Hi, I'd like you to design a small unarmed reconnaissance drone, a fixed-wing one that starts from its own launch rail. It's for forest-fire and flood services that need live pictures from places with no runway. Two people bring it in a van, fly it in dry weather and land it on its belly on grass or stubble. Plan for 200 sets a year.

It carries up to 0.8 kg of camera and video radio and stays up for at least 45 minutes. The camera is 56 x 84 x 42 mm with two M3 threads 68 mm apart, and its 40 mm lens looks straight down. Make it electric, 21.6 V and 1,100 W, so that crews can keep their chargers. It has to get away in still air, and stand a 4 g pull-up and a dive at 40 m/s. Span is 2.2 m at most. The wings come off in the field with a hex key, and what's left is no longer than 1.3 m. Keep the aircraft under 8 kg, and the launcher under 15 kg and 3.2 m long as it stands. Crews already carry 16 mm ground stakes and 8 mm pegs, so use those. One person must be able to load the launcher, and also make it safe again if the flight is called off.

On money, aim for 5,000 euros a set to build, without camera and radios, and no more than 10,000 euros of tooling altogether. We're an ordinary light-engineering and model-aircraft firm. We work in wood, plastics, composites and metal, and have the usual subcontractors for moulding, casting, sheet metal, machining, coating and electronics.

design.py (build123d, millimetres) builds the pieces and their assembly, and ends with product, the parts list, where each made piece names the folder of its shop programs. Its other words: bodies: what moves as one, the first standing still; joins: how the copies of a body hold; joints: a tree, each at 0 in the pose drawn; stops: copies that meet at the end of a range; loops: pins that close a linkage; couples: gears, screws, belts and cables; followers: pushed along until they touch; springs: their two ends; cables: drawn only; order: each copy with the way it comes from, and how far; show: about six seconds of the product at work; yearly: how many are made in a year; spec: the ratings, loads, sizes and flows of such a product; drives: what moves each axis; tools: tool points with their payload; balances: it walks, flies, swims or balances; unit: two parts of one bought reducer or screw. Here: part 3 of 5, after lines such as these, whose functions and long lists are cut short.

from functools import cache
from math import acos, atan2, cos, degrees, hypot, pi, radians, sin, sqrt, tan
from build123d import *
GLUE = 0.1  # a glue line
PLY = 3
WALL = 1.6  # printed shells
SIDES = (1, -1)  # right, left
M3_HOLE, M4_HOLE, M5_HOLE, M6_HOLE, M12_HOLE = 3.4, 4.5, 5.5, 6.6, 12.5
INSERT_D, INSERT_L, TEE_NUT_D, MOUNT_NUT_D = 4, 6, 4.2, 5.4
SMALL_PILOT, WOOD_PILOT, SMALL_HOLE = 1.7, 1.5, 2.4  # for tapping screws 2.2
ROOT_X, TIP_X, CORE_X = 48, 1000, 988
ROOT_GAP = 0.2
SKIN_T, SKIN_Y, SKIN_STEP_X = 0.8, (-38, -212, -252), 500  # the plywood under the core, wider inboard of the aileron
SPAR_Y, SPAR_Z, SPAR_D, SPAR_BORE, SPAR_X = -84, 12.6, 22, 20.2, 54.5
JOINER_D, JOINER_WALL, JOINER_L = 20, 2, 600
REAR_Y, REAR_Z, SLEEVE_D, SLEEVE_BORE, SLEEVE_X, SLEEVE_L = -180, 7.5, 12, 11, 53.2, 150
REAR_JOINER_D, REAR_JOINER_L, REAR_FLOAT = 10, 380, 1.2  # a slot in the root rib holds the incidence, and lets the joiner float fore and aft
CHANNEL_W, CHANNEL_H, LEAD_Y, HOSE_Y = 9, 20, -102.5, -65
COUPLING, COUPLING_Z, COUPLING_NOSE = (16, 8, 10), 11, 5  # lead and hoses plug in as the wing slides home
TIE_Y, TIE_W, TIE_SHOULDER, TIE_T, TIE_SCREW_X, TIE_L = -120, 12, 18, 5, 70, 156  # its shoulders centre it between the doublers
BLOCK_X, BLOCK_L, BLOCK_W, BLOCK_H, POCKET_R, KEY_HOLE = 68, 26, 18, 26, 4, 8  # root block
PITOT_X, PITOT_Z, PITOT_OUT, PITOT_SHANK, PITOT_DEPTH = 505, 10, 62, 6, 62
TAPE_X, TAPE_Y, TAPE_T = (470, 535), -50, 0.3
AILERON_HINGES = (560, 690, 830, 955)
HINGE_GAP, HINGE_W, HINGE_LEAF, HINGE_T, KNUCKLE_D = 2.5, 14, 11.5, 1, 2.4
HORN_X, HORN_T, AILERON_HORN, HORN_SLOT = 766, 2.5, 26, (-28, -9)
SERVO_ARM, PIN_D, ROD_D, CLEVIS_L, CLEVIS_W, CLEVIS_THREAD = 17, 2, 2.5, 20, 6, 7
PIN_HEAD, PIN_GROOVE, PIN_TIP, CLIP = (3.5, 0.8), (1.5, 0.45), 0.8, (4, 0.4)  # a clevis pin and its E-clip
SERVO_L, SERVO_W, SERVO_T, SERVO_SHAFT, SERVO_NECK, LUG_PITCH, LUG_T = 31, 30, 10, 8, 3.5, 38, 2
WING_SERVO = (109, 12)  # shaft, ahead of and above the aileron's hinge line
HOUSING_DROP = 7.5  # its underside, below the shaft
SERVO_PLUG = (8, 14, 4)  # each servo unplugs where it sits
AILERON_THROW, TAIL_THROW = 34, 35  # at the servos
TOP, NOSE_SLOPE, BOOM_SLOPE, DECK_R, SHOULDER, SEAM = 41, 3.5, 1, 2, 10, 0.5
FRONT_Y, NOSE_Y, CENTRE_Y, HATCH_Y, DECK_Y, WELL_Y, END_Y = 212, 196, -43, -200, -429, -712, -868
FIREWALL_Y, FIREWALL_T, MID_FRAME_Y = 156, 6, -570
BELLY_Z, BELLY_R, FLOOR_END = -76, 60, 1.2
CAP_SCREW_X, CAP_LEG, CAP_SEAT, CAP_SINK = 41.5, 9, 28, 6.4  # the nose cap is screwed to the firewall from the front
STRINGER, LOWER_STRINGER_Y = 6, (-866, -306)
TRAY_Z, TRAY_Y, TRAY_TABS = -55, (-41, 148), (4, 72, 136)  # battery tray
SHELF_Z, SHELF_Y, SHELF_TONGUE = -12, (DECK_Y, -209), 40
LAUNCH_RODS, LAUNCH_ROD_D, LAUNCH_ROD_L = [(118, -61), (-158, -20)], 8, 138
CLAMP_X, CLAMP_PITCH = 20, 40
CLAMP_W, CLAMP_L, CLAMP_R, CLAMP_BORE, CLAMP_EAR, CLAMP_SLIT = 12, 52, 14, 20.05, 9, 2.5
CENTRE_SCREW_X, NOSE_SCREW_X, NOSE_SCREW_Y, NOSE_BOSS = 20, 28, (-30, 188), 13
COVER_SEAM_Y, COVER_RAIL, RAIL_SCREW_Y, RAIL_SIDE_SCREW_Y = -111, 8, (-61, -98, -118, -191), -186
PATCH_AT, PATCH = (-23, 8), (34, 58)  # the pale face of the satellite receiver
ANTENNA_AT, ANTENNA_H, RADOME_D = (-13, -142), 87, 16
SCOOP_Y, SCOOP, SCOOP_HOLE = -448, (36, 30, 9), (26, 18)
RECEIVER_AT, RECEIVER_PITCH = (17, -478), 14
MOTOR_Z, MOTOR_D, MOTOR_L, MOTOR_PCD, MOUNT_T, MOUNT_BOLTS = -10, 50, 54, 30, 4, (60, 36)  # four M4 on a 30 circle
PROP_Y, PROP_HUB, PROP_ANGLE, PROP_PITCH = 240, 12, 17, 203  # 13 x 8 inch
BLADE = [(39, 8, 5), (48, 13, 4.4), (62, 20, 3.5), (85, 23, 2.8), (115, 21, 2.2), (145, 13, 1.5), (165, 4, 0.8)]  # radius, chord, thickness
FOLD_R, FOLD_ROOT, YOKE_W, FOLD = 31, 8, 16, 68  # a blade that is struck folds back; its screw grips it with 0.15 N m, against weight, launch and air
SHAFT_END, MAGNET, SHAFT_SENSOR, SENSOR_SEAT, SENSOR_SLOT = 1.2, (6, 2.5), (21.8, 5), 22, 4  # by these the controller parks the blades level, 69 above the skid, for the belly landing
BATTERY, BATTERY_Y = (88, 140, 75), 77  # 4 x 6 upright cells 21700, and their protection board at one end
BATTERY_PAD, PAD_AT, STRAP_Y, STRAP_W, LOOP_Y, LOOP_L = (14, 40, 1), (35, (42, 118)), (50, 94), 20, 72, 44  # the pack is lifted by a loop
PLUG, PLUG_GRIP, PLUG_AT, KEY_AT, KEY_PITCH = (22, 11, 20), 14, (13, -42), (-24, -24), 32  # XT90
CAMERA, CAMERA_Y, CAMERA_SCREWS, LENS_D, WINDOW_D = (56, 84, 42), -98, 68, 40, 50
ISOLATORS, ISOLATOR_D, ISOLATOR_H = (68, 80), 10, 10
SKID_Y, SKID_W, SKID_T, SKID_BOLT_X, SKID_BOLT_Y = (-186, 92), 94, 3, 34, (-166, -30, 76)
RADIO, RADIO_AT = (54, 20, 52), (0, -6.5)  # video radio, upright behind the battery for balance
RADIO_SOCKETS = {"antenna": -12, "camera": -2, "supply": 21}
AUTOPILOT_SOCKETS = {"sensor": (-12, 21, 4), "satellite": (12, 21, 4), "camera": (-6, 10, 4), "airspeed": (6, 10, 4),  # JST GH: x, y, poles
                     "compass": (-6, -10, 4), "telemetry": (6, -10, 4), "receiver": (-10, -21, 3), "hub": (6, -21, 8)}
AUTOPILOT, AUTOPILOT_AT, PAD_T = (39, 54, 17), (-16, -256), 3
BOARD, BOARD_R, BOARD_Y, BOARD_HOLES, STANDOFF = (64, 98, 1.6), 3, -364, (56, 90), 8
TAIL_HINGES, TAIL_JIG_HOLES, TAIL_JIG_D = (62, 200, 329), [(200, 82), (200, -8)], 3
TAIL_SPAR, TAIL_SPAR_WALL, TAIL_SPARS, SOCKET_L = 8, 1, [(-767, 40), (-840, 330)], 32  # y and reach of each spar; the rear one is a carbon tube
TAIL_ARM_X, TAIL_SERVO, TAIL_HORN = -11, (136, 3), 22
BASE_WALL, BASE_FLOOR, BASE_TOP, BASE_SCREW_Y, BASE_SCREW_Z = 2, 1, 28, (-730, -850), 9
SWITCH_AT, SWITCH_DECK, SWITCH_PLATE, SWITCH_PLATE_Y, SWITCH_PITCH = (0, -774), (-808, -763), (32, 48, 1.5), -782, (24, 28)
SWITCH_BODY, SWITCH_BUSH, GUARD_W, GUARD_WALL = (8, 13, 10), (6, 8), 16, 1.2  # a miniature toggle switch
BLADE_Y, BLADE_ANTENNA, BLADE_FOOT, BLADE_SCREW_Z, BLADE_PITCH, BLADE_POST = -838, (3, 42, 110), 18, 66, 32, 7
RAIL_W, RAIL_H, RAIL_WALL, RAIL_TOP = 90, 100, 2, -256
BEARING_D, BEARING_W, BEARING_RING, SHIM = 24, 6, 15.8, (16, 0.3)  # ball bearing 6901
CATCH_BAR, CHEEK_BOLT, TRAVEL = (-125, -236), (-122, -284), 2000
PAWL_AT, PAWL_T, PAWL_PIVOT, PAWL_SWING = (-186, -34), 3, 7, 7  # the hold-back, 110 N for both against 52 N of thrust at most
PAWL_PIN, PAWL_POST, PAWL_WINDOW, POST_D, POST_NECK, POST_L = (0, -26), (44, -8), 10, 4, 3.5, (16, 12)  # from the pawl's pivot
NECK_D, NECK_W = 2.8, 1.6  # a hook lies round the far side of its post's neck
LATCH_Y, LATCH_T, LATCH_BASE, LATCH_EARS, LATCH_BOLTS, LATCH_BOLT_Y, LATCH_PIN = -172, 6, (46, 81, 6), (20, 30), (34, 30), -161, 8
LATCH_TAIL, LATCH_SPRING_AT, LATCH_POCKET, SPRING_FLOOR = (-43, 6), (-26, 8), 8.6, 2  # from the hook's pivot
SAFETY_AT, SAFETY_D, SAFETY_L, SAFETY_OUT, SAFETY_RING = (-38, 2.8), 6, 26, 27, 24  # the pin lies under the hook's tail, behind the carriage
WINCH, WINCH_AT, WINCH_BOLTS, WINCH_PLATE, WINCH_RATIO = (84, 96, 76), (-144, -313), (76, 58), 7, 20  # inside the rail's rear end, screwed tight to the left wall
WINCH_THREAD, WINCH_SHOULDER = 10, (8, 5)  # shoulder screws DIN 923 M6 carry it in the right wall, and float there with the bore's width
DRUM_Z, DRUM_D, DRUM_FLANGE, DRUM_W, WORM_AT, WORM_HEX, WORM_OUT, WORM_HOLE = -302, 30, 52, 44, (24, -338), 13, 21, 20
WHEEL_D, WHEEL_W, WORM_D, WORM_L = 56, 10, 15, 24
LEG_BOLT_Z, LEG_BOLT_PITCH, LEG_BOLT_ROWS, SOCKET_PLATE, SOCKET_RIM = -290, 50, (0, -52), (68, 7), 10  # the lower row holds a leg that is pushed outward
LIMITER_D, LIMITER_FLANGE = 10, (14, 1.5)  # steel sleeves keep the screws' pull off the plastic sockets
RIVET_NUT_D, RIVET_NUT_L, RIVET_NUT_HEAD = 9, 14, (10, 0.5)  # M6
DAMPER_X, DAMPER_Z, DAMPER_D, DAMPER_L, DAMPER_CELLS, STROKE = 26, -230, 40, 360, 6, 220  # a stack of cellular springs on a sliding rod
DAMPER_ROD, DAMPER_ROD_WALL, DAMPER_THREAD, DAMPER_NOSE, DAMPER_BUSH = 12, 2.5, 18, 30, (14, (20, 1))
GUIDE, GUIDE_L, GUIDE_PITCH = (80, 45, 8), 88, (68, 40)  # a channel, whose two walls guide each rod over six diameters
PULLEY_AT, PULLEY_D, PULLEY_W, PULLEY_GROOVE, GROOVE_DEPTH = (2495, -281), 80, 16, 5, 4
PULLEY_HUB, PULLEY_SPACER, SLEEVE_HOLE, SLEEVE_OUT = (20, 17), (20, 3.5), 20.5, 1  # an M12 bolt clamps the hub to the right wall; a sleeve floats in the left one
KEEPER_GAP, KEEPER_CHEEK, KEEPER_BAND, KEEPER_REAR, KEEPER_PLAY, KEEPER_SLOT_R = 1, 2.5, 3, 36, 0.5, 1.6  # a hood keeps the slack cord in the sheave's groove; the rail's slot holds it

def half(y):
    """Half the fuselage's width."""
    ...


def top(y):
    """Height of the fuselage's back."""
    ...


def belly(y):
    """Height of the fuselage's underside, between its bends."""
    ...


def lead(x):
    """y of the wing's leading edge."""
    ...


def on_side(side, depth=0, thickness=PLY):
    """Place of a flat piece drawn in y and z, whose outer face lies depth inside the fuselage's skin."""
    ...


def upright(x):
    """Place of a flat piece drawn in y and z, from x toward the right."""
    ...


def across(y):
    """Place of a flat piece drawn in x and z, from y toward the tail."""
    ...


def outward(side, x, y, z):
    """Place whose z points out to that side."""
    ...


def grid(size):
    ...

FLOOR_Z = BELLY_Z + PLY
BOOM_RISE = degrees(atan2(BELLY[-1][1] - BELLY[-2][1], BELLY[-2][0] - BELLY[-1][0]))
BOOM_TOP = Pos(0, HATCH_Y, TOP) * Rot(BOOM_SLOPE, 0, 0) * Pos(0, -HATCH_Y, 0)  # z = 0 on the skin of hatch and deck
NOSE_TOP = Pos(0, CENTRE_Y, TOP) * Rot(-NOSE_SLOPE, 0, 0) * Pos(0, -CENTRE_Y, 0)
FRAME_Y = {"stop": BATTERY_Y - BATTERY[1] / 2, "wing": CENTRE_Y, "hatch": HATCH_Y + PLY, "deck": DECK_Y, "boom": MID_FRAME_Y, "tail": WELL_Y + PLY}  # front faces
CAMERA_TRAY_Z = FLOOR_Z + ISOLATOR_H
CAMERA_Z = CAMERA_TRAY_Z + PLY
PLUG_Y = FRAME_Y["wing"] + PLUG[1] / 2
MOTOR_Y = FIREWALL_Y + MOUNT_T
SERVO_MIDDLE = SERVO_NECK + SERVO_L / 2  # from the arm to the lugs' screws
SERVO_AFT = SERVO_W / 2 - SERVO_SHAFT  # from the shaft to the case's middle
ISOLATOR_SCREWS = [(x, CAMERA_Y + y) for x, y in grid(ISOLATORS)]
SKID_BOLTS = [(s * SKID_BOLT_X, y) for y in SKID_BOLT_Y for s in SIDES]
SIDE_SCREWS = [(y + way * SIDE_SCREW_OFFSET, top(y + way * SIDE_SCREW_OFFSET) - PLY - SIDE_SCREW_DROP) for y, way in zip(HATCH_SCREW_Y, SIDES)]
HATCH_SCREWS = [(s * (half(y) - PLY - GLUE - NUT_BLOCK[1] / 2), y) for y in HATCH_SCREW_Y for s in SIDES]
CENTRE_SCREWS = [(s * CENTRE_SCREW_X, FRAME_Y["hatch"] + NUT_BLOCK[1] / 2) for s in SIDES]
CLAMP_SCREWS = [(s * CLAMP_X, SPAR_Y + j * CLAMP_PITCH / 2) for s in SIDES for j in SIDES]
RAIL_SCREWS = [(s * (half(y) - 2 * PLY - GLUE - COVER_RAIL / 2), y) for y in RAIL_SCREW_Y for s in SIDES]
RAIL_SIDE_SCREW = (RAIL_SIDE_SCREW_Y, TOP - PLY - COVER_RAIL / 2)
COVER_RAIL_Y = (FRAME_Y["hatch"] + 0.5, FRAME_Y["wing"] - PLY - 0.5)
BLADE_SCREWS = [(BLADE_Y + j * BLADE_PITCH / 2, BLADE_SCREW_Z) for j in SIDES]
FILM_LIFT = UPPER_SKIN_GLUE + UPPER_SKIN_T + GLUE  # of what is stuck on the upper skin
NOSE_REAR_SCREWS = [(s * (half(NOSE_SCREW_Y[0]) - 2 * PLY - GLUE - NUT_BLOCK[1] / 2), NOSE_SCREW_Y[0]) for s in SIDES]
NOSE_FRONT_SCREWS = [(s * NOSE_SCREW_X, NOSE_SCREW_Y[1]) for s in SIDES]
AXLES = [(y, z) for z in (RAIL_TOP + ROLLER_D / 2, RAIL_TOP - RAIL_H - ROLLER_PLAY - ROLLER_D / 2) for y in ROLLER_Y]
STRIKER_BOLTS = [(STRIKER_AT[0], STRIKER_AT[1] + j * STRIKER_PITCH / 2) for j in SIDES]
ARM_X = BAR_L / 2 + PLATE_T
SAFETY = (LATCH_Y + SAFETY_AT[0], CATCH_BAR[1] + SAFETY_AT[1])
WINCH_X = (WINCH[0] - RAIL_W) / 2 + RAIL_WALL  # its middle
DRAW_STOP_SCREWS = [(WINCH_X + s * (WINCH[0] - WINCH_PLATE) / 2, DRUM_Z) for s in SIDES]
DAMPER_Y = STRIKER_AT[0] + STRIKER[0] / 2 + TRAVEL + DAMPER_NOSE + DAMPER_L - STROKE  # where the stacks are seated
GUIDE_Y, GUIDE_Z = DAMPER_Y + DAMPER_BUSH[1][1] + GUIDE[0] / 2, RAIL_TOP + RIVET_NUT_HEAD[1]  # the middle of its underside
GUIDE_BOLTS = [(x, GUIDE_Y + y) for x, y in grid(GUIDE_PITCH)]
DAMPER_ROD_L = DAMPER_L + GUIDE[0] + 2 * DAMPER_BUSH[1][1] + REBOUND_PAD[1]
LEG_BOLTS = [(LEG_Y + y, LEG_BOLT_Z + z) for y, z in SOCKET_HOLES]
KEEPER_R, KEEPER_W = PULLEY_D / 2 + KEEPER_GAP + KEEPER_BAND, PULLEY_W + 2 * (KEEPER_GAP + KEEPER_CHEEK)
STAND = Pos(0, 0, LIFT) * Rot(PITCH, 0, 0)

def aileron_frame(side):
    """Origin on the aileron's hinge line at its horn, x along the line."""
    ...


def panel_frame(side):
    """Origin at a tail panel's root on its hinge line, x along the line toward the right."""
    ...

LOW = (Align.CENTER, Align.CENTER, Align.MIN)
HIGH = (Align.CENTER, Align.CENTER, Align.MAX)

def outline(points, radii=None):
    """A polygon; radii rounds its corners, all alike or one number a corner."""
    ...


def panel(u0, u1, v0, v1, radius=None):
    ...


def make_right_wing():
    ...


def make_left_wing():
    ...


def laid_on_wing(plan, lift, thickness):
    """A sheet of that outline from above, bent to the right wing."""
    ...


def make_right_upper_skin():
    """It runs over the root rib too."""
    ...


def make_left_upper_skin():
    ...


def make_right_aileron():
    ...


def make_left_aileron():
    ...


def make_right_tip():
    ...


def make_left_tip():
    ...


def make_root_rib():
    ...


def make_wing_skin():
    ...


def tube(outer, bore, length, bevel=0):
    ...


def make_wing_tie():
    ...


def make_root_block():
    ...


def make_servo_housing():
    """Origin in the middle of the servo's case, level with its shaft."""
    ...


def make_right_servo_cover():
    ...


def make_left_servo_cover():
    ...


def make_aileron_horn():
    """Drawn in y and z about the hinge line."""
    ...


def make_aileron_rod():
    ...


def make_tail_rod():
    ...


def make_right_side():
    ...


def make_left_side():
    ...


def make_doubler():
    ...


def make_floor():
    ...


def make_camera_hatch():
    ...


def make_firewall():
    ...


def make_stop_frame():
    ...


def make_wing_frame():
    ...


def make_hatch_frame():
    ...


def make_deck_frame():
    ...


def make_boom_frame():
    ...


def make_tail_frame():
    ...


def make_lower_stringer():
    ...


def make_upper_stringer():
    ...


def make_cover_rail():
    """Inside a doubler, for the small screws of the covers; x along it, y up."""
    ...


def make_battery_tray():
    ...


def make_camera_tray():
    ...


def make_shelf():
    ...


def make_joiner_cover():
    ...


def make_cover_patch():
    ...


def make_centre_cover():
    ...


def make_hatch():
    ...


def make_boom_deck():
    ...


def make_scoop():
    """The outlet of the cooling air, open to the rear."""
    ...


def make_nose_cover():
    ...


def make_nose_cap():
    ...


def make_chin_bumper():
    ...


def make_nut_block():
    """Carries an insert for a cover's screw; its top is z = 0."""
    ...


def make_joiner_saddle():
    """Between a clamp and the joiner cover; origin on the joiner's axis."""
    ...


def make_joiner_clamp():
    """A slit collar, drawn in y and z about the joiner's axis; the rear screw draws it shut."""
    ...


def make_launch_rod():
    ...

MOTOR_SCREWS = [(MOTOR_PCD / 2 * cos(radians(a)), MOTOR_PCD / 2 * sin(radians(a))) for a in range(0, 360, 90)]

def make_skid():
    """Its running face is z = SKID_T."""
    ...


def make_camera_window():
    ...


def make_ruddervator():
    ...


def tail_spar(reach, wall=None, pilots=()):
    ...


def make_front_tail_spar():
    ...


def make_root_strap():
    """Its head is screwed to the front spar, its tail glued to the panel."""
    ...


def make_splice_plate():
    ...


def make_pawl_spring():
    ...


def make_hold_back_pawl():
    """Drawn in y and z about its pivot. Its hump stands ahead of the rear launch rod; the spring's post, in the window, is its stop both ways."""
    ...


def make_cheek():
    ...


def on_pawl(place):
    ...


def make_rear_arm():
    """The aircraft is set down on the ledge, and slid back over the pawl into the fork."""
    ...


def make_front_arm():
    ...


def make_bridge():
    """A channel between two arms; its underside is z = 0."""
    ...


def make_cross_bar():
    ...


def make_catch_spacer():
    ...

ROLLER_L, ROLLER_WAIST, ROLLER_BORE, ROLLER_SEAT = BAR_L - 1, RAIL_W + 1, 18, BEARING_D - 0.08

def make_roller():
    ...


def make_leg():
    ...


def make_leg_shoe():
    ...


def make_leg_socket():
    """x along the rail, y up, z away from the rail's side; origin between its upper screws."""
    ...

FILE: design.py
def make_damper_rod():
    """A tube, tapped M8 at both ends."""
    with BuildPart() as rod:
        add(tube(DAMPER_ROD, DAMPER_ROD - 2 * DAMPER_ROD_WALL, DAMPER_ROD_L))
        with Locations(Pos(0, 0, DAMPER_ROD_L), Rot(180, 0, 0)):
            Hole(4, DAMPER_THREAD)
    return rod.part


PULLEY_SPACER_L = (RAIL_W - PULLEY_HUB[1]) / 2 - RAIL_WALL
PULLEY_SLEEVE_L = PULLEY_SPACER_L + RAIL_WALL + SLEEVE_OUT


def make_pulley_spacer():
    return tube(PULLEY_SPACER[0], PULLEY_SPACER[0] - 2 * PULLEY_SPACER[1], PULLEY_SPACER_L)


def make_pulley_sleeve():
    return tube(PULLEY_SPACER[0], PULLEY_SPACER[0] - 2 * PULLEY_SPACER[1], PULLEY_SLEEVE_L)


def make_cord_keeper():
    """Drawn in y and z about the sheave's axis, and open to the rear. Above the axis its front is flat, to bear in the rail's slot."""
    inner = KEEPER_R - KEEPER_BAND
    with BuildPart() as keeper:
        extrude(panel(-KEEPER_REAR, KEEPER_R, -KEEPER_R, KEEPER_R, [2, KEEPER_R - 1, 12, 2]), KEEPER_W / 2, both=True)
        with BuildSketch():
            Circle(inner)
            Rectangle(KEEPER_R, 2 * inner, align=(Align.MAX, Align.CENTER))
        extrude(amount=PULLEY_W / 2 + KEEPER_GAP, both=True, mode=Mode.SUBTRACT)
        Hole(PULLEY_SPACER[0] / 2 + 0.2)
    return keeper.part


# Bought parts

def screw(kind, d, length):
    """Origin on the face that bears on the work, the shank toward -z."""
    across_head, high = {"button": {3: (5.7, 1.65), 4: (7.6, 2.2), 5: (9.5, 2.75), 6: (10.5, 3.3), 8: (14, 4.4)}, "cap": {3: (5.5, 3), 4: (7, 4), 6: (10, 6), 12: (18, 12)},
                         "countersunk": {3: (6.72, 1.86), 4: (8.96, 2.48), 6: (13.44, 3.72)}, "tapping": {2.2: (4.2, 1.8), 2.9: (5.5, 2.4)}}[kind][d]
    with BuildPart() as piece:
        Cylinder(d / 2, length, align=HIGH)
        if kind == "countersunk":
            Cone(d / 2, across_head / 2, high, align=HIGH)
        else:
            Cylinder(across_head / 2, high, align=LOW)
            fillet(piece.edges().group_by(Axis.Z)[-1], high * (0.1 if kind == "cap" else 0.8))
        with BuildSketch(Plane.XY.offset(0 if kind == "countersunk" else high)):
            if kind == "tapping":
                for turn in (0, 90):
                    Rectangle(d * 0.8, d * 0.2, rotation=turn)
            else:
                RegularPolygon(d * (0.4 if kind == "cap" else 0.32), 6, major_radius=False)
        extrude(amount=-high * 0.55, mode=Mode.SUBTRACT)
    return piece.part


def lock_nut(d):
    flats, hexagon, high = {3: (5.5, 2.4, 4), 4: (7, 3.2, 5), 6: (10, 5.2, 7), 8: (13, 6.8, 9.2), 12: (18, 10.8, 14.4)}[d]
    with BuildPart() as nut:
        with BuildSketch():
            RegularPolygon(flats / 2, 6, major_radius=False)
        extrude(amount=hexagon)
        Cylinder(flats * 0.45, high, align=LOW)
        Hole(d / 2)
    return nut.part


def make_insert():
    with BuildPart() as insert:
        Cylinder(INSERT_D / 2, INSERT_L, align=HIGH)
        Hole(1.5)
    return insert.part


def unit(size, radius=2, sockets=()):
    """A cased electronic unit; sockets are (x, y, z, width, depth, height)."""
    with BuildPart() as case:
        Box(*size, align=LOW)
        fillet(case.edges().filter_by(Axis.Z), radius)
        for x, y, z, *plug in sockets:
            with Locations((x, y, z)):
                Box(*plug)
    return case.part


def socket_width(poles):
    """JST GH, pitch 1.25."""
    return 1.25 * poles + 3.25


def make_autopilot():
    return unit(AUTOPILOT, 3, [(x, y, AUTOPILOT[2], socket_width(poles), 4, 3) for x, y, poles in AUTOPILOT_SOCKETS.values()])


def make_motor_stator():
    """Outrunner 50 x 54; z from its mounting face."""
    with BuildPart() as stator:
        Cylinder(MOTOR_D / 2, 9, align=LOW)
        chamfer(stator.edges().group_by(Axis.Z)[0], 2)
        Cylinder(9, 46, align=LOW)  # the tube of the two ball bearings
        with BuildSketch(Plane.XY.offset(14)):
            with PolarLocations(14, 12):
                Rectangle(12, 4)
            with PolarLocations(19.4, 12):
                Rectangle(1.6, 8)
        extrude(amount=30)
        Hole(3.02)
        with Locations(*MOTOR_SCREWS):
            Cylinder(2, 8, align=LOW, mode=Mode.SUBTRACT)
    return stator.part


PROP_SEAT = PROP_Y - PROP_HUB / 2 - MOTOR_Y


def make_motor_rotor():
    with BuildPart() as rotor:
        with Locations((0, 0, 10)):
            Cylinder(MOTOR_D / 2, MOTOR_L - 10, align=LOW)
        chamfer(rotor.edges().group_by(Axis.Z)[-1], 4)
        with Locations((0, 0, 10)):
            Cylinder(MOTOR_D / 2 - 1.8, 36.2, align=LOW, mode=Mode.SUBTRACT)
        with BuildSketch(Plane.XY.offset(14)):  # magnets
            with PolarLocations(22.2, 14):
                Rectangle(2.4, 7.6)
        extrude(amount=30)
        with Locations((0, 0, MOTOR_L)):
            with PolarLocations(15.5, 6):
                Hole(4, 9)
            Cylinder(10, PROP_SEAT - MOTOR_L, align=LOW)
        with Locations((0, 0, -SHAFT_END)):
            Cylinder(3, MOTOR_L, align=LOW)
            Cylinder(5, 1, align=LOW)  # circlip
        with Locations((0, 0, PROP_SEAT)):
            Cylinder(4, 26, align=LOW)  # M8 propeller shaft
    return rotor.part


def blade_section(radius, width, thickness):
    with BuildSketch() as section:
        with BuildLine():
            for bulge in (0.7, -0.3):
                ThreePointArc((-width / 2, 0), (0, bulge * thickness), (width / 2, 0))
        make_face()
    return upright(radius) * Rot(0, 0, min(degrees(atan2(PROP_PITCH, 2 * pi * radius)), 12 + radius / 2)) * section.sketch.face()


def make_propeller():
    """The yoke of the folding propeller, with the screws and lock nuts that pinch its blades; z along the shaft."""
    with BuildPart() as yoke:
        with BuildSketch(Plane.XZ):
            SlotCenterToCenter(2 * FOLD_R, PROP_HUB)
        extrude(amount=YOKE_W / 2, both=True)
        Cylinder(12, PROP_HUB)
        with Locations(*[(s * FOLD_R, 0, 0) for s in SIDES]):
            Box(PROP_HUB + 1, FOLD_ROOT + 0.1, PROP_HUB, mode=Mode.SUBTRACT)
            Cylinder(1.5, YOKE_W + 3, rotation=(90, 0, 0))
        for s in SIDES:
            with Locations(across(-s * YOKE_W / 2) * Pos(s * FOLD_R, 0) * Rot(90 - s * 90, 0, 0)):
                Cylinder(2.75, 3, align=LOW)
            with BuildSketch(Plane(across(s * YOKE_W / 2) * Pos(s * FOLD_R, 0) * Rot(90 + s * 90, 0, 0))):
                RegularPolygon(2.75, 6, major_radius=False)
            extrude(amount=4)
        Hole(4.02)
    return yoke.part


def make_propeller_blade():
    with BuildPart() as blade:
        loft([blade_section(*row) for row in BLADE])
        with BuildSketch(Plane.XZ):
            with Locations((FOLD_R + 2.5, 0)):
                SlotCenterToCenter(5, PROP_HUB - 3)
            with Locations((FOLD_R, 0)):
                Circle(1.52, mode=Mode.SUBTRACT)
        extrude(amount=FOLD_ROOT / 2, both=True)
    return blade.part


def make_servo_case():
    """Thin wing servo 30 x 10 x 33; origin on the shaft in the plane of the arm, the case toward -x."""
    with BuildPart() as case:
        with Locations((-SERVO_MIDDLE, -SERVO_AFT, 0)):
            Box(SERVO_L, SERVO_W, SERVO_T)
            fillet(case.edges().filter_by(Axis.X), 1.5)
            with BuildSketch(mode=Mode.PRIVATE) as lugs:
                SlotOverall(LUG_PITCH + 7, 9, rotation=90)
        extrude(Pos(-SERVO_MIDDLE, -SERVO_AFT, 0) * lugs.sketch, LUG_T / 2, both=True)
        with Locations(*[(-SERVO_MIDDLE, j * LUG_PITCH / 2 - SERVO_AFT, LUG_T / 2) for j in SIDES]):
            Hole(SMALL_HOLE / 2)
        with Locations(outward(1, -SERVO_NECK, 0, 0)):
            Cylinder(4.6, 1.5, align=LOW)
        with Locations(outward(1, 1.5 - SERVO_NECK, 0, 0)):
            Hole(3.02, 12)
    return case.part


def make_servo_output():
    """The 6 mm shaft with the arm on its 25 teeth."""
    with BuildPart() as output:
        with BuildSketch(Plane.YZ):
            Circle(4.5)
            add(outline([(-4, 0), (4, 0), (2.6, SERVO_ARM), (-2.6, SERVO_ARM)]))
            with Locations((0, SERVO_ARM)):
                Circle(2.6)
                Circle(PIN_D / 2 + 0.02, mode=Mode.SUBTRACT)
        extrude(amount=HORN_T / 2, both=True)
        with Locations(outward(1, 0, 0, 0)):
            Cylinder(3, 13.9, align=HIGH)
            Cylinder(2.4, 2.4, align=LOW)
    return output.part


def make_clevis():
    """M2.5; origin on its pin, the rod toward +y."""
    with BuildPart() as clevis:
        with BuildSketch(Plane.YZ):
            with Locations((5.5, 0)):
                SlotOverall(16, 5)
        extrude(amount=CLEVIS_W / 2, both=True)
        with Locations((0, 1, 0)):
            Box(HORN_T + 0.3, 19, 6, mode=Mode.SUBTRACT)
        with Locations(across(CLEVIS_L)):
            Cylinder(2.3, 9, align=LOW)
            Cylinder(ROD_D / 2, CLEVIS_THREAD + 1, align=LOW, mode=Mode.SUBTRACT)
        with Locations(outward(1, CLEVIS_W / 2, 0, 0)):
            Hole(PIN_D / 2 + 0.02)
    return clevis.part


def make_clevis_pin():
    """Its head bears on z = 0."""
    with BuildPart() as pin:
        Cylinder(PIN_D / 2, CLEVIS_W + GLUE + PIN_GROOVE[1] + PIN_TIP, align=HIGH)
        chamfer(pin.edges().group_by(Axis.Z)[0], 0.2)
        Cylinder(PIN_HEAD[0] / 2, PIN_HEAD[1], align=LOW)
        with BuildSketch(Plane.XY.offset(-CLEVIS_W - GLUE)):
            Circle(PIN_D)
            Circle(PIN_GROOVE[0] / 2, mode=Mode.SUBTRACT)
        extrude(amount=-PIN_GROOVE[1], mode=Mode.SUBTRACT)
    return pin.part


def make_clevis_clip():
    """Its mouth opens toward +x."""
    with BuildPart() as clip:
        with BuildSketch():
            Circle(CLIP[0] / 2)
            Circle(PIN_GROOVE[0] / 2, mode=Mode.SUBTRACT)
            Rectangle(CLIP[0], 0.85 * PIN_GROOVE[0], align=(Align.MIN, Align.CENTER), mode=Mode.SUBTRACT)
        extrude(amount=CLIP[1])
    return clip.part


def hinge_leaf(outer):
    """Half a pinned nylon hinge; its axis is x, the leaf toward +y. The outer half carries the pin."""
    with BuildPart() as leaf:
        with Locations((0, KNUCKLE_D / 2 + GLUE, 0)):
            Box(HINGE_W, HINGE_LEAF - KNUCKLE_D / 2, HINGE_T, align=(Align.CENTER, Align.MIN, Align.CENTER))
        for x, width in [(s * 5, 4) for s in SIDES] if outer else [(0, 5.8)]:
            with Locations(outward(1, x, 0, 0)):
                Cylinder(KNUCKLE_D / 2, width)
            with Locations((x, 1, 0)):
                Box(width, 2, HINGE_T)
        with Locations(outward(1, 0, 0, 0)):
            Cylinder(0.5 if outer else 0.52, HINGE_W, mode=Mode.ADD if outer else Mode.SUBTRACT)
    return leaf.part


def make_battery_strap():
    with BuildPart() as strap:
        with BuildSketch(Plane.XZ):
            add(panel(-BATTERY[0] / 2 - 1, BATTERY[0] / 2 + 1, -PLY - 1, BATTERY_PAD[2] + BATTERY[2] + 1, 1))
            add(panel(-BATTERY[0] / 2, BATTERY[0] / 2, -PLY, BATTERY_PAD[2] + BATTERY[2]), mode=Mode.SUBTRACT)
        extrude(amount=STRAP_W / 2, both=True)
    return strap.part


def make_battery_loop():
    """Webbing round the pack, with a finger loop that lies flat on it."""
    w, high, t = BATTERY[0] / 2, BATTERY[2], 0.8
    with BuildPart() as loop:
        with BuildSketch(Plane.XZ):
            add(panel(-w - t, w + t, -t, high + t, t))
            with Locations((LOOP_L / 2 - 4, high + 2.5)):
                SlotOverall(LOOP_L, 4.6)
                SlotOverall(LOOP_L - 2 * t, 4.6 - 2 * t, mode=Mode.SUBTRACT)
            add(panel(-w, w, 0, high), mode=Mode.SUBTRACT)
        extrude(amount=STRAP_W / 2, both=True)
    return loop.part


def make_arming_socket():
    """XT90 panel socket; its flange bears on z = 0."""
    with BuildPart() as socket:
        with BuildSketch():
            SlotOverall(KEY_PITCH + 9, 15)
        extrude(amount=2)
        Box(*PLUG, align=HIGH)
        with Locations((0, 0, 2)):
            Box(PLUG[0] - 3, PLUG[1] - 3, 12, align=HIGH, mode=Mode.SUBTRACT)
            with Locations(*[(s * KEY_PITCH / 2, 0) for s in SIDES]):
                Hole(M3_HOLE / 2)
    return socket.part


def make_battery_socket():
    """XT90; its mouth is z = 0."""
    with BuildPart() as socket:
        Box(*PLUG, align=HIGH)
        Box(PLUG[0] - 3, PLUG[1] - 3, 12, align=HIGH, mode=Mode.SUBTRACT)
    return socket.part


def make_power_plug():
    """XT90, on the battery's leads and as the arming key."""
    with BuildPart() as plug:
        Box(PLUG[0], PLUG[1], PLUG_GRIP, align=LOW)
        fillet(plug.edges().filter_by(Axis.Y).group_by(Axis.Z)[-1], 3)
        Box(PLUG[0] - 2.96, PLUG[1] - 2.96, 11, align=HIGH)  # tight in its socket
    return plug.part


def make_root_socket():
    """For a wing's lead or hoses; its mouth is z = 0."""
    with BuildPart() as socket:
        Box(*COUPLING, align=HIGH)
        Box(COUPLING[0] - 3, COUPLING[1] - 3, COUPLING_NOSE + 0.5, align=HIGH, mode=Mode.SUBTRACT)
    return socket.part

def make_root_plug():
    with BuildPart() as plug:
        Box(*COUPLING, align=LOW)
        Box(COUPLING[0] - 3.3, COUPLING[1] - 3.3, COUPLING_NOSE, align=HIGH)
        chamfer(plug.edges().group_by(Axis.Z)[0], 1)
    return plug.part


def make_standoff():
    with BuildPart() as standoff:
        with BuildSketch():
            RegularPolygon(2.75, 6, major_radius=False)
        extrude(amount=STANDOFF)
        Cylinder(1.5, 8, align=HIGH)
        with Locations((0, 0, STANDOFF)):
            Hole(1.5, 6)
    return standoff.part


def make_camera():
    with BuildPart() as camera:
        add(unit(CAMERA, 5, [(0, j * (CAMERA[1] / 2 - 8), CAMERA[2] + 1, 14, 5, 2) for j in SIDES]))  # supply and video; trigger and position
        Cylinder(LENS_D / 2, 10, align=HIGH)
        with Locations((0, 0, -10)):
            Cylinder(LENS_D / 2 - 4, 2, align=LOW, mode=Mode.SUBTRACT)
        with Locations(*[(0, j * CAMERA_SCREWS / 2, 0) for j in SIDES]):
            Cylinder(1.5, 7, align=LOW, mode=Mode.SUBTRACT)
    return camera.part


def make_isolator():
    with BuildPart() as isolator:
        Cylinder(ISOLATOR_D / 2, ISOLATOR_H, align=LOW)
        with Locations(Pos(0, 0, ISOLATOR_H), Rot(180, 0, 0)):
            Cylinder(1.5, 4.6, align=HIGH, mode=Mode.SUBTRACT)
    return isolator.part


def make_video_radio():
    with BuildPart() as radio:
        add(unit(RADIO, 3, [(x, 2, RADIO[2] + 1, 8, 6, 2) for x in RADIO_SOCKETS.values()]))
        with Locations((0, -RADIO[1] / 2, RADIO[2] / 2)):  # cooling fins
            with GridLocations(6, 1, 8, 1):
                Box(3.6, 10, RADIO[2], mode=Mode.SUBTRACT)
    return radio.part


def make_gnss():
    """Satellite receiver; its pale face stands just proud of z = 0."""
    with BuildPart() as gnss:
        with Locations((0, 0, 0.5)):
            Box(*PATCH, 0.5 + WALL, align=HIGH)
        with Locations((0, 0, -WALL - 0.05)):
            Box(PATCH[0], PATCH[1], 0.2)
            Box(PATCH[0] + 3, PATCH[1] + 3, 8, align=HIGH)
        with Locations((0, -PATCH[1] / 2 - 2.5, -7)):  # its socket
            Box(socket_width(4), 3, 4)
    return gnss.part


def make_receiver():
    with BuildPart() as receiver:
        add(unit((24, 20, 10), 2, [(0, 11, 4, 10, 2, 4)]))
        with Locations(*[(s * RECEIVER_PITCH / 2, 0, 10) for s in SIDES]):
            Hole(1.5, 6)
    return receiver.part


def make_antenna_stalk():
    """With its SMA bulkhead socket; z = 0 on the cover."""
    with BuildPart() as stalk:
        with BuildSketch():
            RegularPolygon(5, 6, major_radius=False)
        extrude(amount=3)
        Cylinder(4, 11, align=LOW)
        with Locations((0, 0, 11)):
            Cone(4, 1.8, 6, align=LOW)
        Cylinder(1.8, ANTENNA_H - 2, align=LOW)
        Cylinder(3.175, 11, align=HIGH)
    return stalk.part


def make_antenna_radome():
    with BuildPart() as radome:
        Sphere(RADOME_D / 2)
        with Locations((0, 0, -2)):
            Cylinder(1.8, RADOME_D, align=HIGH, mode=Mode.SUBTRACT)
    return radome.part


def thin_nut(flats, d, high):
    with BuildPart() as nut:
        with BuildSketch():
            RegularPolygon(flats / 2, 6, major_radius=False)
            Circle(d / 2, mode=Mode.SUBTRACT)
        extrude(amount=high)
    return nut.part


def make_safety_switch():
    """Its shoulder bears on z = 0, behind the plate."""
    with BuildPart() as switch:
        Box(*SWITCH_BODY, align=HIGH)
        with Locations(*[(0, j * 4.7, -SWITCH_BODY[2]) for j in SIDES]):  # solder lugs
            Box(2.8, 0.8, 5, align=HIGH)
        Cylinder(SWITCH_BUSH[0] / 2, SWITCH_BUSH[1], align=LOW)
        with Locations(Pos(0, 0, SWITCH_BUSH[1] - 2) * Rot(8, 0, 0)):
            Cone(1.2, 1.5, 9, align=LOW)
    return switch.part


def make_switch_guard():
    """A red trough round the toggle, under the switch's nut."""
    with BuildPart() as guard:
        extrude(upright(0) * outline([(-22, 0), (14, 0), (14, 14), (2, 14), (-8, 8), (-22, 6)], [0, 0, 3, 3, 5, 2]), GUARD_W / 2, both=True)
        extrude(Pos(0, 0, GUARD_WALL) * panel(GUARD_WALL - GUARD_W / 2, GUARD_W / 2 - GUARD_WALL, -10, 14 - GUARD_WALL, 2), 20, mode=Mode.SUBTRACT)
        Hole(SWITCH_BUSH[0] / 2 + 0.1)
    return guard.part


def make_blade_antenna():
    with BuildPart() as blade:
        add(unit(BLADE_ANTENNA, 0.5))
        with Locations(*[outward(1, BLADE_ANTENNA[0] / 2, y - BLADE_Y, z - BLADE_FOOT) for y, z in BLADE_SCREWS]):
            Hole(SMALL_HOLE / 2)
    return blade.part


def make_pitot():
    """Pitot-static tube; z forward from the leading edge."""
    with BuildPart() as pitot:
        Cylinder(2.25, PITOT_OUT, align=LOW)
        fillet(pitot.edges().group_by(Axis.Z)[-1], 1.2)
        with Locations((0, 0, 8)):
            Cylinder(PITOT_SHANK / 2, 48, align=HIGH)
        Hole(0.75)
    return pitot.part


def make_pitot_tape():
    return laid_on_wing(panel(*TAPE_X, TAPE_Y, 10), FILM_LIFT, TAPE_T)


def flanged_bush(seat, bore, length, flange):
    """Its flange bears on z = 0."""
    with BuildPart() as bush:
        Cylinder(flange[0] / 2, flange[1], align=LOW)
        fillet(bush.edges().group_by(Axis.Z)[-1], flange[1] / 2)
        Cylinder(seat / 2, length, align=HIGH)
        Hole(bore / 2)
    return bush.part


def make_pulley():
    with BuildPart() as pulley:
        Cylinder(PULLEY_D / 2, PULLEY_W)
        with BuildSketch(Plane.XZ):
            with Locations((PULLEY_D / 2, 0)):
                SlotOverall(2 * GROOVE_DEPTH, PULLEY_GROOVE)
        revolve(axis=Axis.Z, mode=Mode.SUBTRACT)
        Hole(PULLEY_HUB[0] / 2 + 0.02)
    return pulley.part


def make_damper():
    """A stack of cellular polyurethane springs."""
    cell = DAMPER_L / DAMPER_CELLS
    with BuildPart() as damper:
        with Locations(*[(0, 0, k * cell) for k in range(DAMPER_CELLS)]):
            add(tube(DAMPER_D, DAMPER_ROD + 0.5, cell, 2))
    return damper.part


def make_damper_nose():
    """A rubber buffer on a steel plate with an M8 stud; z from the plate."""
    with BuildPart() as nose:
        Cylinder(DAMPER_D / 2, DAMPER_NOSE, align=LOW)
        fillet(nose.edges().group_by(Axis.Z)[-1], 4)
        Cylinder(4, 14, align=HIGH)
    return nose.part


def make_safety_pin():
    """Detent pin with a pull ring; its head bears on z = 0."""
    with BuildPart() as pin:
        Cylinder(SAFETY_D / 2, SAFETY_L, align=HIGH)
        chamfer(pin.edges().group_by(Axis.Z)[0], 1)
        Cylinder(4, 8, align=LOW)
        with Locations(Pos(0, 0, 4 + SAFETY_RING / 2) * Rot(90, 0, 0)):
            Torus(SAFETY_RING / 2, 1)
    return pin.part


def shoulder_screw(d, thread, shoulder, head):
    """DIN 923; its shoulder bears on z = 0. shoulder and head: across, high."""
    with BuildPart() as piece:
        Cylinder(d / 2, thread, align=HIGH)
        Cylinder(shoulder[0] / 2, shoulder[1], align=LOW)
        with Locations((0, 0, shoulder[1])):
            Cylinder(head[0] / 2, head[1], align=LOW)
        with Locations((0, 0, shoulder[1] + head[1] / 2)):
            Box(head[0] + 1, d / 4, head[1], align=LOW, mode=Mode.SUBTRACT)
    return piece.part


def spring_post(length):
    """Grooved pin DIN 1469, with a neck for a spring's hook."""
    with BuildPart() as post:
        add(tube(POST_D, 0, length, 0.3))
        with Locations((0, 0, length - POST_NECK)):
            Cylinder(POST_D, NECK_W, mode=Mode.SUBTRACT)
            Cylinder(NECK_D / 2, NECK_W)
    return post.part


def make_winch():
    """Frame and gear case; origin on the drum's axis, in the rail's middle plane."""
    (width, length, high), z, inside = WINCH, WINCH_AT[1] - DRUM_Z, WINCH_X + WINCH[0] / 2 - WINCH_PLATE
    worm = across(-length / 2) * Pos(WORM_AT[0], WORM_AT[1] - DRUM_Z)
    with BuildPart() as winch:
        with Locations((WINCH_X, 0, z)):
            Box(width, length, high)
            fillet(winch.edges().filter_by(Axis.Y), 3)
        with Locations((WINCH_X, 0, z + 3)):
            Box(width - 2 * WINCH_PLATE, length, high, mode=Mode.SUBTRACT)
        with Locations(outward(1, inside, 0, 0)):
            Cylinder(WHEEL_D / 2 + 3, inside - WORM_AT[0] + 10, align=HIGH)
        with Locations(worm):
            Cylinder(10.5, length - 16, align=HIGH)
            Hole(5.02, length - 24)
            with Locations((0, 0, -length / 2)):
                Cylinder(WORM_D / 2 + 0.3, WORM_L + 0.2, mode=Mode.SUBTRACT)
        with Locations(outward(1, WORM_AT[0], 0, 0)):
            Cylinder(WHEEL_D / 2 + 0.3, WHEEL_W + 0.4, mode=Mode.SUBTRACT)
        with Locations(outward(1, WINCH_X, 0, 0)):
            Cylinder(6.02, width - 4, mode=Mode.SUBTRACT)
        with Locations(*[outward(s, width / 2 + s * WINCH_X, y, z + dz) for s in SIDES for y, dz in grid(WINCH_BOLTS)]):
            Hole(3, WINCH_THREAD)  # M6
        with Locations(*[Pos(x, length / 2, height - DRUM_Z) * Rot(-90, 0, 0) for x, height in DRAW_STOP_SCREWS]):
            Hole(1.5, WINCH_THREAD)  # M3
    return winch.part


def make_winch_drum():
    """z along its shaft."""
    middle = WORM_AT[0] - 11 - DRUM_W / 2 - 2
    with BuildPart() as drum:
        with Locations((0, 0, WINCH_X)):
            Cylinder(6, WINCH[0] - 4.4)
        with Locations((0, 0, WORM_AT[0])):
            Cylinder(WHEEL_D / 2, WHEEL_W)
        with Locations((0, 0, middle)):
            Cylinder(DRUM_D / 2, DRUM_W)
            with Locations(*[(0, 0, j * (DRUM_W / 2 + 1)) for j in SIDES]):
                Cylinder(DRUM_FLANGE / 2, 2)
    return drum.part


def make_winch_worm():
    """z aft from the winch's rear face; the handle or a drill goes on its hexagon."""
    with BuildPart() as worm:
        Cylinder(5, WINCH[1] - 24.2, align=HIGH)
        Cylinder(5, 1, align=LOW)
        with Locations((0, 0, -WINCH[1] / 2)):
            Cylinder(WORM_D / 2, WORM_L)
        with BuildSketch(Plane.XY.offset(0.2)):
            RegularPolygon(WORM_HEX / 2, 6, major_radius=False)
        extrude(amount=WORM_OUT)
    return worm.part


def make_rail_plug():
    """Its flange bears on z = 0; two ribs grip the bore."""
    width, height = RAIL_W - 2 * RAIL_WALL, RAIL_H - 2 * RAIL_WALL
    with BuildPart() as plug:
        extrude(panel(-RAIL_W / 2, RAIL_W / 2, -RAIL_H / 2, RAIL_H / 2, RAIL_WALL + 1), 3)
        extrude(panel(1 - width / 2, width / 2 - 1, 1 - height / 2, height / 2 - 1, 1), -11)
        for depth in (4, 9):
            with BuildSketch(Plane.XY.offset(-depth)):
                RectangleRounded(width + 0.06, height + 0.06, 1)
            extrude(amount=-1.5)
        extrude(panel(3 - width / 2, width / 2 - 3, 3 - height / 2, height / 2 - 3, 1), -11, mode=Mode.SUBTRACT)
    return plug.part


# Places

LINKAGES = {  # frame on the hinge line, plane of the rod, servo shaft, horn, throw of the servo, side
    "right aileron": (aileron_frame(1), 0, WING_SERVO, AILERON_HORN, AILERON_THROW, 1),
    "left aileron": (aileron_frame(-1), 0, WING_SERVO, AILERON_HORN, AILERON_THROW, -1),
    "right ruddervator": (panel_frame(1), TAIL_ARM_X, TAIL_SERVO, TAIL_HORN, TAIL_THROW, 1),
    "left ruddervator": (panel_frame(-1), -TAIL_ARM_X, TAIL_SERVO, TAIL_HORN, TAIL_THROW, -1)}
SHAFTS = [frame * Pos(x, *shaft) for frame, x, shaft, *_ in LINKAGES.values()]
SERVO_SIDES = [row[-1] for row in LINKAGES.values()]
ROD_SLOPES = [degrees(atan2(shaft[1] + SERVO_ARM - horn, shaft[0])) for _, _, shaft, horn, *_ in LINKAGES.values()]
ARM_PINS = [shaft * Pos(0, 0, SERVO_ARM) * Rot(slope + 180, 0, 0) for shaft, slope in zip(SHAFTS, ROD_SLOPES)]
HORN_PINS = [frame * Pos(x, 0, horn) * Rot(slope, 0, 0) for (frame, x, _, horn, *_), slope in zip(LINKAGES.values(), ROD_SLOPES)]
CLEVISES = [place for pair in zip(ARM_PINS, HORN_PINS) for place in pair]
PIN_HEADS = [place * outward(SERVO_SIDES[k // 2], CLEVIS_W / 2, 0, 0) for k, place in enumerate(CLEVISES)]
SERVO_PLUGS = [*[shaft * Pos(-s * (SERVO_MIDDLE + 22), -SERVO_AFT + 1, WALL - HOUSING_DROP) for shaft, s in zip(SHAFTS, SIDES)],  # in the housings, and on the tail's servos
               *[shaft * Pos(-s * (SERVO_MIDDLE + 2), -SERVO_AFT, SERVO_T / 2) for shaft, s in zip(SHAFTS[2:], SIDES)]]
RODS = [pin * Pos(0, CLEVIS_L - CLEVIS_THREAD + 1, 0) * Rot(-90, 0, 0) for pin in HORN_PINS]
SERVO_SCREWS = [shaft * Pos(-side * SERVO_MIDDLE, j * LUG_PITCH / 2 - SERVO_AFT, LUG_T / 2) for shaft, side in zip(SHAFTS, SERVO_SIDES) for j in SIDES]
HINGES = ([aileron_frame(s) * Pos(s * (x - HORN_X), 0, 0) for s in SIDES for x in AILERON_HINGES]
          + [panel_frame(s) * Pos(s * x, 0, 0) for s in SIDES for x in TAIL_HINGES])
NUT_BLOCKS = ([BOOM_TOP * Pos(x, y, -PLY) for x, y in HATCH_SCREWS] + [Pos(x, y, TOP - PLY) * Rot(0, 0, 90) for x, y in CENTRE_SCREWS]
              + [NOSE_TOP * Pos(x, y, -NOSE_BOSS) for x, y in NOSE_REAR_SCREWS])
COUPLINGS = [outward(s, half(y), y, COUPLING_Z) for s, y in ((1, LEAD_Y), (-1, LEAD_Y), (1, HOSE_Y))]
BATTERY_SOCKET = Pos(PLUG_AT[0], PLUG_Y, PLUG_AT[1] + PLUG[2])
NOSE_LUGS = [NOSE_TOP * Pos(x, y, -NOSE_BOSS) for x, y in NOSE_FRONT_SCREWS]
CAP_LEGS = [across(FIREWALL_Y) * Pos(s * CAP_SCREW_X, 0) for s in SIDES]
MOTOR = Pos(0, MOTOR_Y, MOTOR_Z) * Rot(-90, 0, 0)
MOUNT = across(MOTOR_Y) * Pos(0, MOTOR_Z)
PROPELLER = MOTOR * Pos(0, 0, PROP_Y - MOTOR_Y) * Rot(0, 0, -PROP_ANGLE)
SWITCH = Pos(*SWITCH_AT, BASE_TOP)
KEY = on_side(-1) * Pos(*KEY_AT) * Rot(180, 0, 90)
BOARD_SCREWS = [(x, BOARD_Y + y) for x, y in grid(BOARD_HOLES)]
ARM_BARS = (AXLES[0], AXLES[1], CATCH_BAR, *STRIKER_BOLTS)
BEARINGS = [outward(s, ROLLER_L / 2 - BEARING_W, y, z) for y, z in AXLES for s in SIDES]
PAWL_SPRING_SLOPE = degrees(atan2(PAWL_POST[1] - PAWL_PIN[1], PAWL_POST[0] - PAWL_PIN[0]))
PAWL_SPRINGS = [Pos(s * (ARM_X + POST_L[0] - POST_NECK), *on_pawl(PAWL_PIN)) * Rot(PAWL_SPRING_SLOPE - 90, 0, 0) * Pos(0, 0, -NECK_D / 2) for s in SIDES]
LATCH_SPRING_SEAT = Pos(0, LATCH_Y + LATCH_SPRING_AT[0], RAIL_TOP + SPRING_FLOOR)
SAFETY_PIN = outward(1, LATCH_EARS[0] / 2, *SAFETY)
WORM = across(WINCH_AT[0] - WINCH[1] / 2) * Pos(*WORM_AT)
DAMPERS = [across(DAMPER_Y) * Pos(s * DAMPER_X, DAMPER_Z) for s in SIDES]
DAMPER_BUSHES = [Pos(s * DAMPER_X, GUIDE_Y + j * GUIDE[0] / 2, DAMPER_Z) * Rot(-j * 90, 0, 0) for j in SIDES for s in SIDES]
DAMPER_ENDS = [place * Pos(0, 0, DAMPER_L - DAMPER_ROD_L) for place in DAMPERS]
LEG_SCREWS = [outward(s, RAIL_W / 2 + SOCKET_PLATE[1], y, z) for s in SIDES for y, z in LEG_BOLTS]
RIVET_NUTS = [*[Pos(x, y, RAIL_TOP) for x, y in GUIDE_BOLTS], *[outward(s, RAIL_W / 2, y, z) for s in SIDES for y, z in LEG_BOLTS]]
FLIP = Rot(180, 0, 0)


def turned(side):
    """Half a turn about z, for the left side."""
    return Rot(0, 0, 90 - side * 90)


def through_side(side, y, z):
    """On the fuselage's skin, z pointing out of it."""
    return on_side(side, 0, 0) * Pos(y, z) * Rot(90 - side * 90, 0, 0)


def sloped(side, y, z, slope):
    """A stringer in a corner of the boom, from its rear end."""
    return on_side(side, PLY, STRINGER) * Pos(y, z) * Rot(0, 0, slope)


if __name__ == "__main__":
    root_rib, wing_skin, root_block, root_socket, root_plug = make_root_rib(), make_wing_skin(), make_root_block(), make_root_socket(), make_root_plug()
    wing_spar, rear_sleeve = tube(SPAR_D, SPAR_BORE, CORE_X - SPAR_X - 0.5), tube(SLEEVE_D, SLEEVE_BORE, SLEEVE_L)
    housing, horn, servo_plug, clevis_clip, blade, cover_rail = make_servo_housing(), make_aileron_horn(), unit(SERVO_PLUG, 1), make_clevis_clip(), make_propeller_blade(), make_cover_rail()
    servo_case, servo_output, clevis, clevis_pin = make_servo_case(), make_servo_output(), make_clevis(), make_clevis_pin()
    aileron_rod, tail_rod, fixed_leaf, moving_leaf = make_aileron_rod(), make_tail_rod(), hinge_leaf(True), hinge_leaf(False)
    doubler, lower_stringer, upper_stringer, launch_rod = make_doubler(), make_lower_stringer(), make_upper_stringer(), make_launch_rod()
    nut_block, insert, saddle, clamp = make_nut_block(), make_insert(), make_joiner_saddle(), make_joiner_clamp()
    isolator, battery_strap, standoff, power_plug = make_isolator(), make_battery_strap(), make_standoff(), make_power_plug()
    ruddervator, front_spar, rear_spar, root_strap = make_ruddervator(), make_front_tail_spar(), tail_spar(TAIL_SPARS[1][1], TAIL_SPAR_WALL), make_root_strap()
    splice_plate, cheek, rear_arm, front_arm, bridge = make_splice_plate(), make_cheek(), make_rear_arm(), make_front_arm(), make_bridge()
    cross_bar, roller, leg, leg_socket, leg_shoe = make_cross_bar(), make_roller(), make_leg(), make_leg_socket(), make_leg_shoe()
    damper, damper_rod, damper_nose, jam_nut = make_damper(), make_damper_rod(), make_damper_nose(), thin_nut(5, ROD_D, 2)
    pawl, pawl_spring, catch_spacer = make_hold_back_pawl(), make_pawl_spring(), make_catch_spacer()
    pawl_screw, winch_screw = shoulder_screw(5, 7, (PAWL_PIVOT, PAWL_T + 2 * GLUE), (11, 2.7)), shoulder_screw(6, 9, WINCH_SHOULDER, (13, 3.1))
    rivet_nut, damper_bush = flanged_bush(RIVET_NUT_D, 6, RIVET_NUT_L, RIVET_NUT_HEAD), flanged_bush(DAMPER_BUSH[0], DAMPER_ROD + GLUE, GUIDE[2], DAMPER_BUSH[1])
    tee_nut, limiter = flanged_bush(TEE_NUT_D, 3, PLY - 0.2, (12, 1)), flanged_bush(LIMITER_D, M6_HOLE, SOCKET_PLATE[1] - RIVET_NUT_HEAD[1], LIMITER_FLANGE)
    mount_nut, battery_pad = flanged_bush(MOUNT_NUT_D, 4, FIREWALL_T - 0.5, (14, 1)), unit(BATTERY_PAD)
    screw, lock_nut, tube, spring_post = cache(screw), cache(lock_nut), cache(tube), cache(spring_post)
    assembly = Compound(children=[
        STAND * make_right_wing(),  # Right wing-1
        STAND * make_left_wing(),  # Left wing-1
        STAND * make_right_tip(),  # Right tip-1
        STAND * make_left_tip(),  # Left tip-1
        STAND * make_right_aileron(),  # Right aileron-1
        STAND * make_left_aileron(),  # Left aileron-1
        *[STAND * on_side(s, -ROOT_GAP - PLY) * root_rib for s in SIDES],  # Root rib
        *[STAND * outward(s, SPAR_X, SPAR_Y, SPAR_Z) * wing_spar for s in SIDES],  # Wing spar
        *[STAND * outward(s, SLEEVE_X, REAR_Y, REAR_Z) * rear_sleeve for s in SIDES],  # Rear sleeve
        *[STAND * place * wing_skin for place in (Pos(), Pos(0, 0, SKIN_T) * Rot(0, 180, 0))],  # Wing skin
        STAND * make_right_upper_skin(),  # Right upper skin-1
        STAND * make_left_upper_skin(),  # Left upper skin-1
        *[STAND * place * root_socket for place in COUPLINGS[:2]],  # Wing socket
        *[STAND * place * Pos(0, 0, ROOT_GAP) * root_plug for place in COUPLINGS[:2]],  # Wing plug
        STAND * COUPLINGS[2] * root_socket,  # Hose socket-1
        STAND * COUPLINGS[2] * Pos(0, 0, ROOT_GAP) * root_plug,  # Hose plug-1
        *[STAND * Pos(s * BLOCK_X, TIE_Y, 0) * turned(s) * root_block for s in SIDES],  # Root block
        *[STAND * Pos(s * TIE_SCREW_X, TIE_Y, BLOCK_H - GLUE) * screw("cap", 4, 16) for s in SIDES],  # Wing screw
        STAND * outward(1, -JOINER_L / 2, SPAR_Y, SPAR_Z) * tube(JOINER_D, JOINER_D - 2 * JOINER_WALL, JOINER_L, 0.5),  # Main joiner-1
        STAND * outward(1, -REAR_JOINER_L / 2, REAR_Y, REAR_Z) * tube(REAR_JOINER_D, 8, REAR_JOINER_L, 0.5),  # Rear joiner-1
        STAND * Pos(0, TIE_Y, SPAR_Z - TIE_T / 2) * make_wing_tie(),  # Wing tie-1
        STAND * Pos(PITOT_X, lead(PITOT_X), PITOT_Z) * Rot(-90, 0, 0) * make_pitot(),  # Pitot tube-1
        STAND * make_pitot_tape(),  # Pitot tape-1
        *[STAND * shaft * Pos(-s * SERVO_MIDDLE, -SERVO_AFT, 0) * housing for shaft, s in zip(SHAFTS, SIDES)],  # Servo housing
        STAND * make_right_servo_cover(),  # Right servo cover-1
        STAND * make_left_servo_cover(),  # Left servo cover-1
        *[STAND * aileron_frame(s) * upright(-HORN_T / 2) * horn for s in SIDES],  # Aileron horn
        *[STAND * shaft * Rot(0, 90 - s * 90, 0) * servo_case for shaft, s in zip(SHAFTS, SERVO_SIDES)],  # Servo case
        *[STAND * shaft * turned(s) * servo_output for shaft, s in zip(SHAFTS, SERVO_SIDES)],  # Servo output
        *[STAND * place * screw("tapping", 2.2, 6.5) for place in SERVO_SCREWS],  # Servo screw
        *[STAND * place * servo_plug for place in SERVO_PLUGS],  # Servo plug
        *[STAND * place * clevis for place in CLEVISES],  # Clevis
        *[STAND * place * clevis_pin for place in PIN_HEADS],  # Clevis pin
        *[STAND * place * Pos(0, 0, -CLEVIS_W - GLUE - CLIP[1] - 0.02) * turned(SERVO_SIDES[k // 2]) * clevis_clip for k, place in enumerate(PIN_HEADS)],  # Clevis clip
        *[STAND * place * Pos(0, CLEVIS_L, 0) * Rot(-90, 0, 0) * jam_nut for place in CLEVISES],  # Jam nut
        *[STAND * place * aileron_rod for place in RODS[:2]],  # Aileron rod
        *[STAND * place * tail_rod for place in RODS[2:]],  # Tail rod
        *[STAND * place * fixed_leaf for place in HINGES],  # Fixed hinge leaf
        *[STAND * place * Rot(0, 0, 180) * moving_leaf for place in HINGES],  # Moving hinge leaf
        STAND * on_side(1) * make_right_side(),  # Right side-1
        STAND * on_side(-1) * make_left_side(),  # Left side-1
        *[STAND * on_side(s, PLY) * doubler for s in SIDES],  # Doubler
        STAND * make_floor(),  # Floor-1
        STAND * across(FIREWALL_Y) * make_firewall(),  # Firewall-1
        STAND * across(FRAME_Y["stop"]) * make_stop_frame(),  # Stop frame-1
        STAND * across(FRAME_Y["wing"]) * make_wing_frame(),  # Wing frame-1
        STAND * across(FRAME_Y["hatch"]) * make_hatch_frame(),  # Hatch frame-1
        STAND * across(FRAME_Y["deck"]) * make_deck_frame(),  # Deck frame-1
        STAND * across(FRAME_Y["boom"]) * make_boom_frame(),  # Boom frame-1
        STAND * across(FRAME_Y["tail"]) * make_tail_frame(),  # Tail frame-1
        *[STAND * sloped(s, LOWER_STRINGER_Y[0], belly(LOWER_STRINGER_Y[0]) + PLY + 0.02, -BOOM_RISE) * lower_stringer for s in SIDES],  # Lower stringer
        *[STAND * sloped(s, WELL_Y + 0.5, top(WELL_Y + 0.5) - PLY - STRINGER - 0.02, BOOM_SLOPE) * upper_stringer for s in SIDES],  # Upper stringer
        *[STAND * outward(1, -LAUNCH_ROD_L / 2, y, z) * launch_rod for y, z in LAUNCH_RODS],  # Launch rod
        STAND * Pos(0, 0, TRAY_Z) * make_battery_tray(),  # Battery tray-1
        STAND * Pos(0, 0, SHELF_Z) * make_shelf(),  # Shelf-1
        STAND * Pos(0, 0, TOP) * make_centre_cover(),  # Centre cover-1
        STAND * Pos(0, 0, TOP) * make_joiner_cover(),  # Joiner cover-1
        STAND * Pos(0, 0, TOP) * make_cover_patch(),  # Cover patch-1
        *[STAND * on_side(s, 2 * PLY + GLUE, COVER_RAIL) * Pos(COVER_RAIL_Y[0], TOP - PLY - COVER_RAIL) * cover_rail for s in SIDES],  # Cover rail
        *[STAND * Pos(x, y, TOP) * screw("tapping", 2.2, 9.5) for x, y in RAIL_SCREWS],  # Cover screw
        *[STAND * through_side(s, *RAIL_SIDE_SCREW) * screw("tapping", 2.2, 13) for s in SIDES],  # Rail screw
        STAND * BOOM_TOP * make_hatch(),  # Hatch-1
        STAND * BOOM_TOP * make_boom_deck(),  # Boom deck-1
        STAND * BOOM_TOP * Pos(0, SCOOP_Y, 0) * make_scoop(),  # Scoop-1
        STAND * make_nose_cover(),  # Nose cover-1
        STAND * make_nose_cap(),  # Nose cap-1
        *[STAND * place * Pos(0, 0, -CAP_SEAT) * FLIP * screw("button", 3, 35) for place in CAP_LEGS],  # Cap screw
        *[STAND * place * Pos(0, 0, FIREWALL_T) * tee_nut for place in CAP_LEGS],  # Cap nut
        STAND * make_chin_bumper(),  # Chin bumper-1
        *[STAND * place * nut_block for place in NUT_BLOCKS],  # Nut block
        *[STAND * place * insert for place in NUT_BLOCKS + NOSE_LUGS],  # Insert
        *[STAND * place * Pos(0, 0, PLY) * screw("button", 3, 10) for place in NUT_BLOCKS[:6]],  # Hatch screw
        *[STAND * place * Pos(0, 0, NOSE_BOSS) * screw("button", 3, 20) for place in NUT_BLOCKS[6:] + NOSE_LUGS],  # Nose screw

        *[STAND * through_side(s, y, z) * screw("tapping", 2.9, 9.5) for y, z in SIDE_SCREWS for s in SIDES],  # Block screw
        *[STAND * Pos(s * CLAMP_X, SPAR_Y, SPAR_Z) * saddle for s in SIDES],  # Joiner saddle
        *[STAND * upright(s * CLAMP_X - CLAMP_W / 2) * Pos(SPAR_Y, SPAR_Z) * clamp for s in SIDES],  # Joiner clamp
        *[STAND * Pos(x, y, TOP) * tube(10, 5.3, 1) for x, y in CLAMP_SCREWS],  # Clamp washer
        *[STAND * Pos(x, y, TOP + 1) * screw("button", 5, 40) for x, y in CLAMP_SCREWS],  # Clamp screw
        STAND * Pos(0, 0, BELLY_Z) * Rot(0, 180, 0) * make_skid(),  # Skid-1
        *[STAND * Pos(x, y, BELLY_Z - SKID_T + 0.14) * FLIP * screw("countersunk", 3, 10) for x, y in ISOLATOR_SCREWS],  # Skid screw
        *[STAND * Pos(x, y, BELLY_Z - SKID_T + 0.14) * FLIP * screw("countersunk", 3, 8) for x, y in SKID_BOLTS],  # Skid bolt
        *[STAND * Pos(x, y, FLOOR_Z) * tee_nut for x, y in SKID_BOLTS],  # Skid nut
        STAND * Pos(0, 0, BELLY_Z) * make_camera_hatch(),  # Camera hatch-1
        STAND * Pos(0, CAMERA_Y, BELLY_Z) * make_camera_window(),  # Camera window-1
        *[STAND * Pos(x, y, FLOOR_Z) * isolator for x, y in ISOLATOR_SCREWS],  # Isolator
        STAND * Pos(0, CAMERA_Y, CAMERA_TRAY_Z) * make_camera_tray(),  # Camera tray-1
        *[STAND * Pos(x, y, CAMERA_Z) * screw("button", 3, 6) for x, y in ISOLATOR_SCREWS],  # Tray screw
        STAND * Pos(0, CAMERA_Y, CAMERA_Z) * make_camera(),  # Camera-1
        *[STAND * Pos(0, CAMERA_Y + j * CAMERA_SCREWS / 2, CAMERA_TRAY_Z) * FLIP * screw("button", 3, 8) for j in SIDES],  # Camera screw
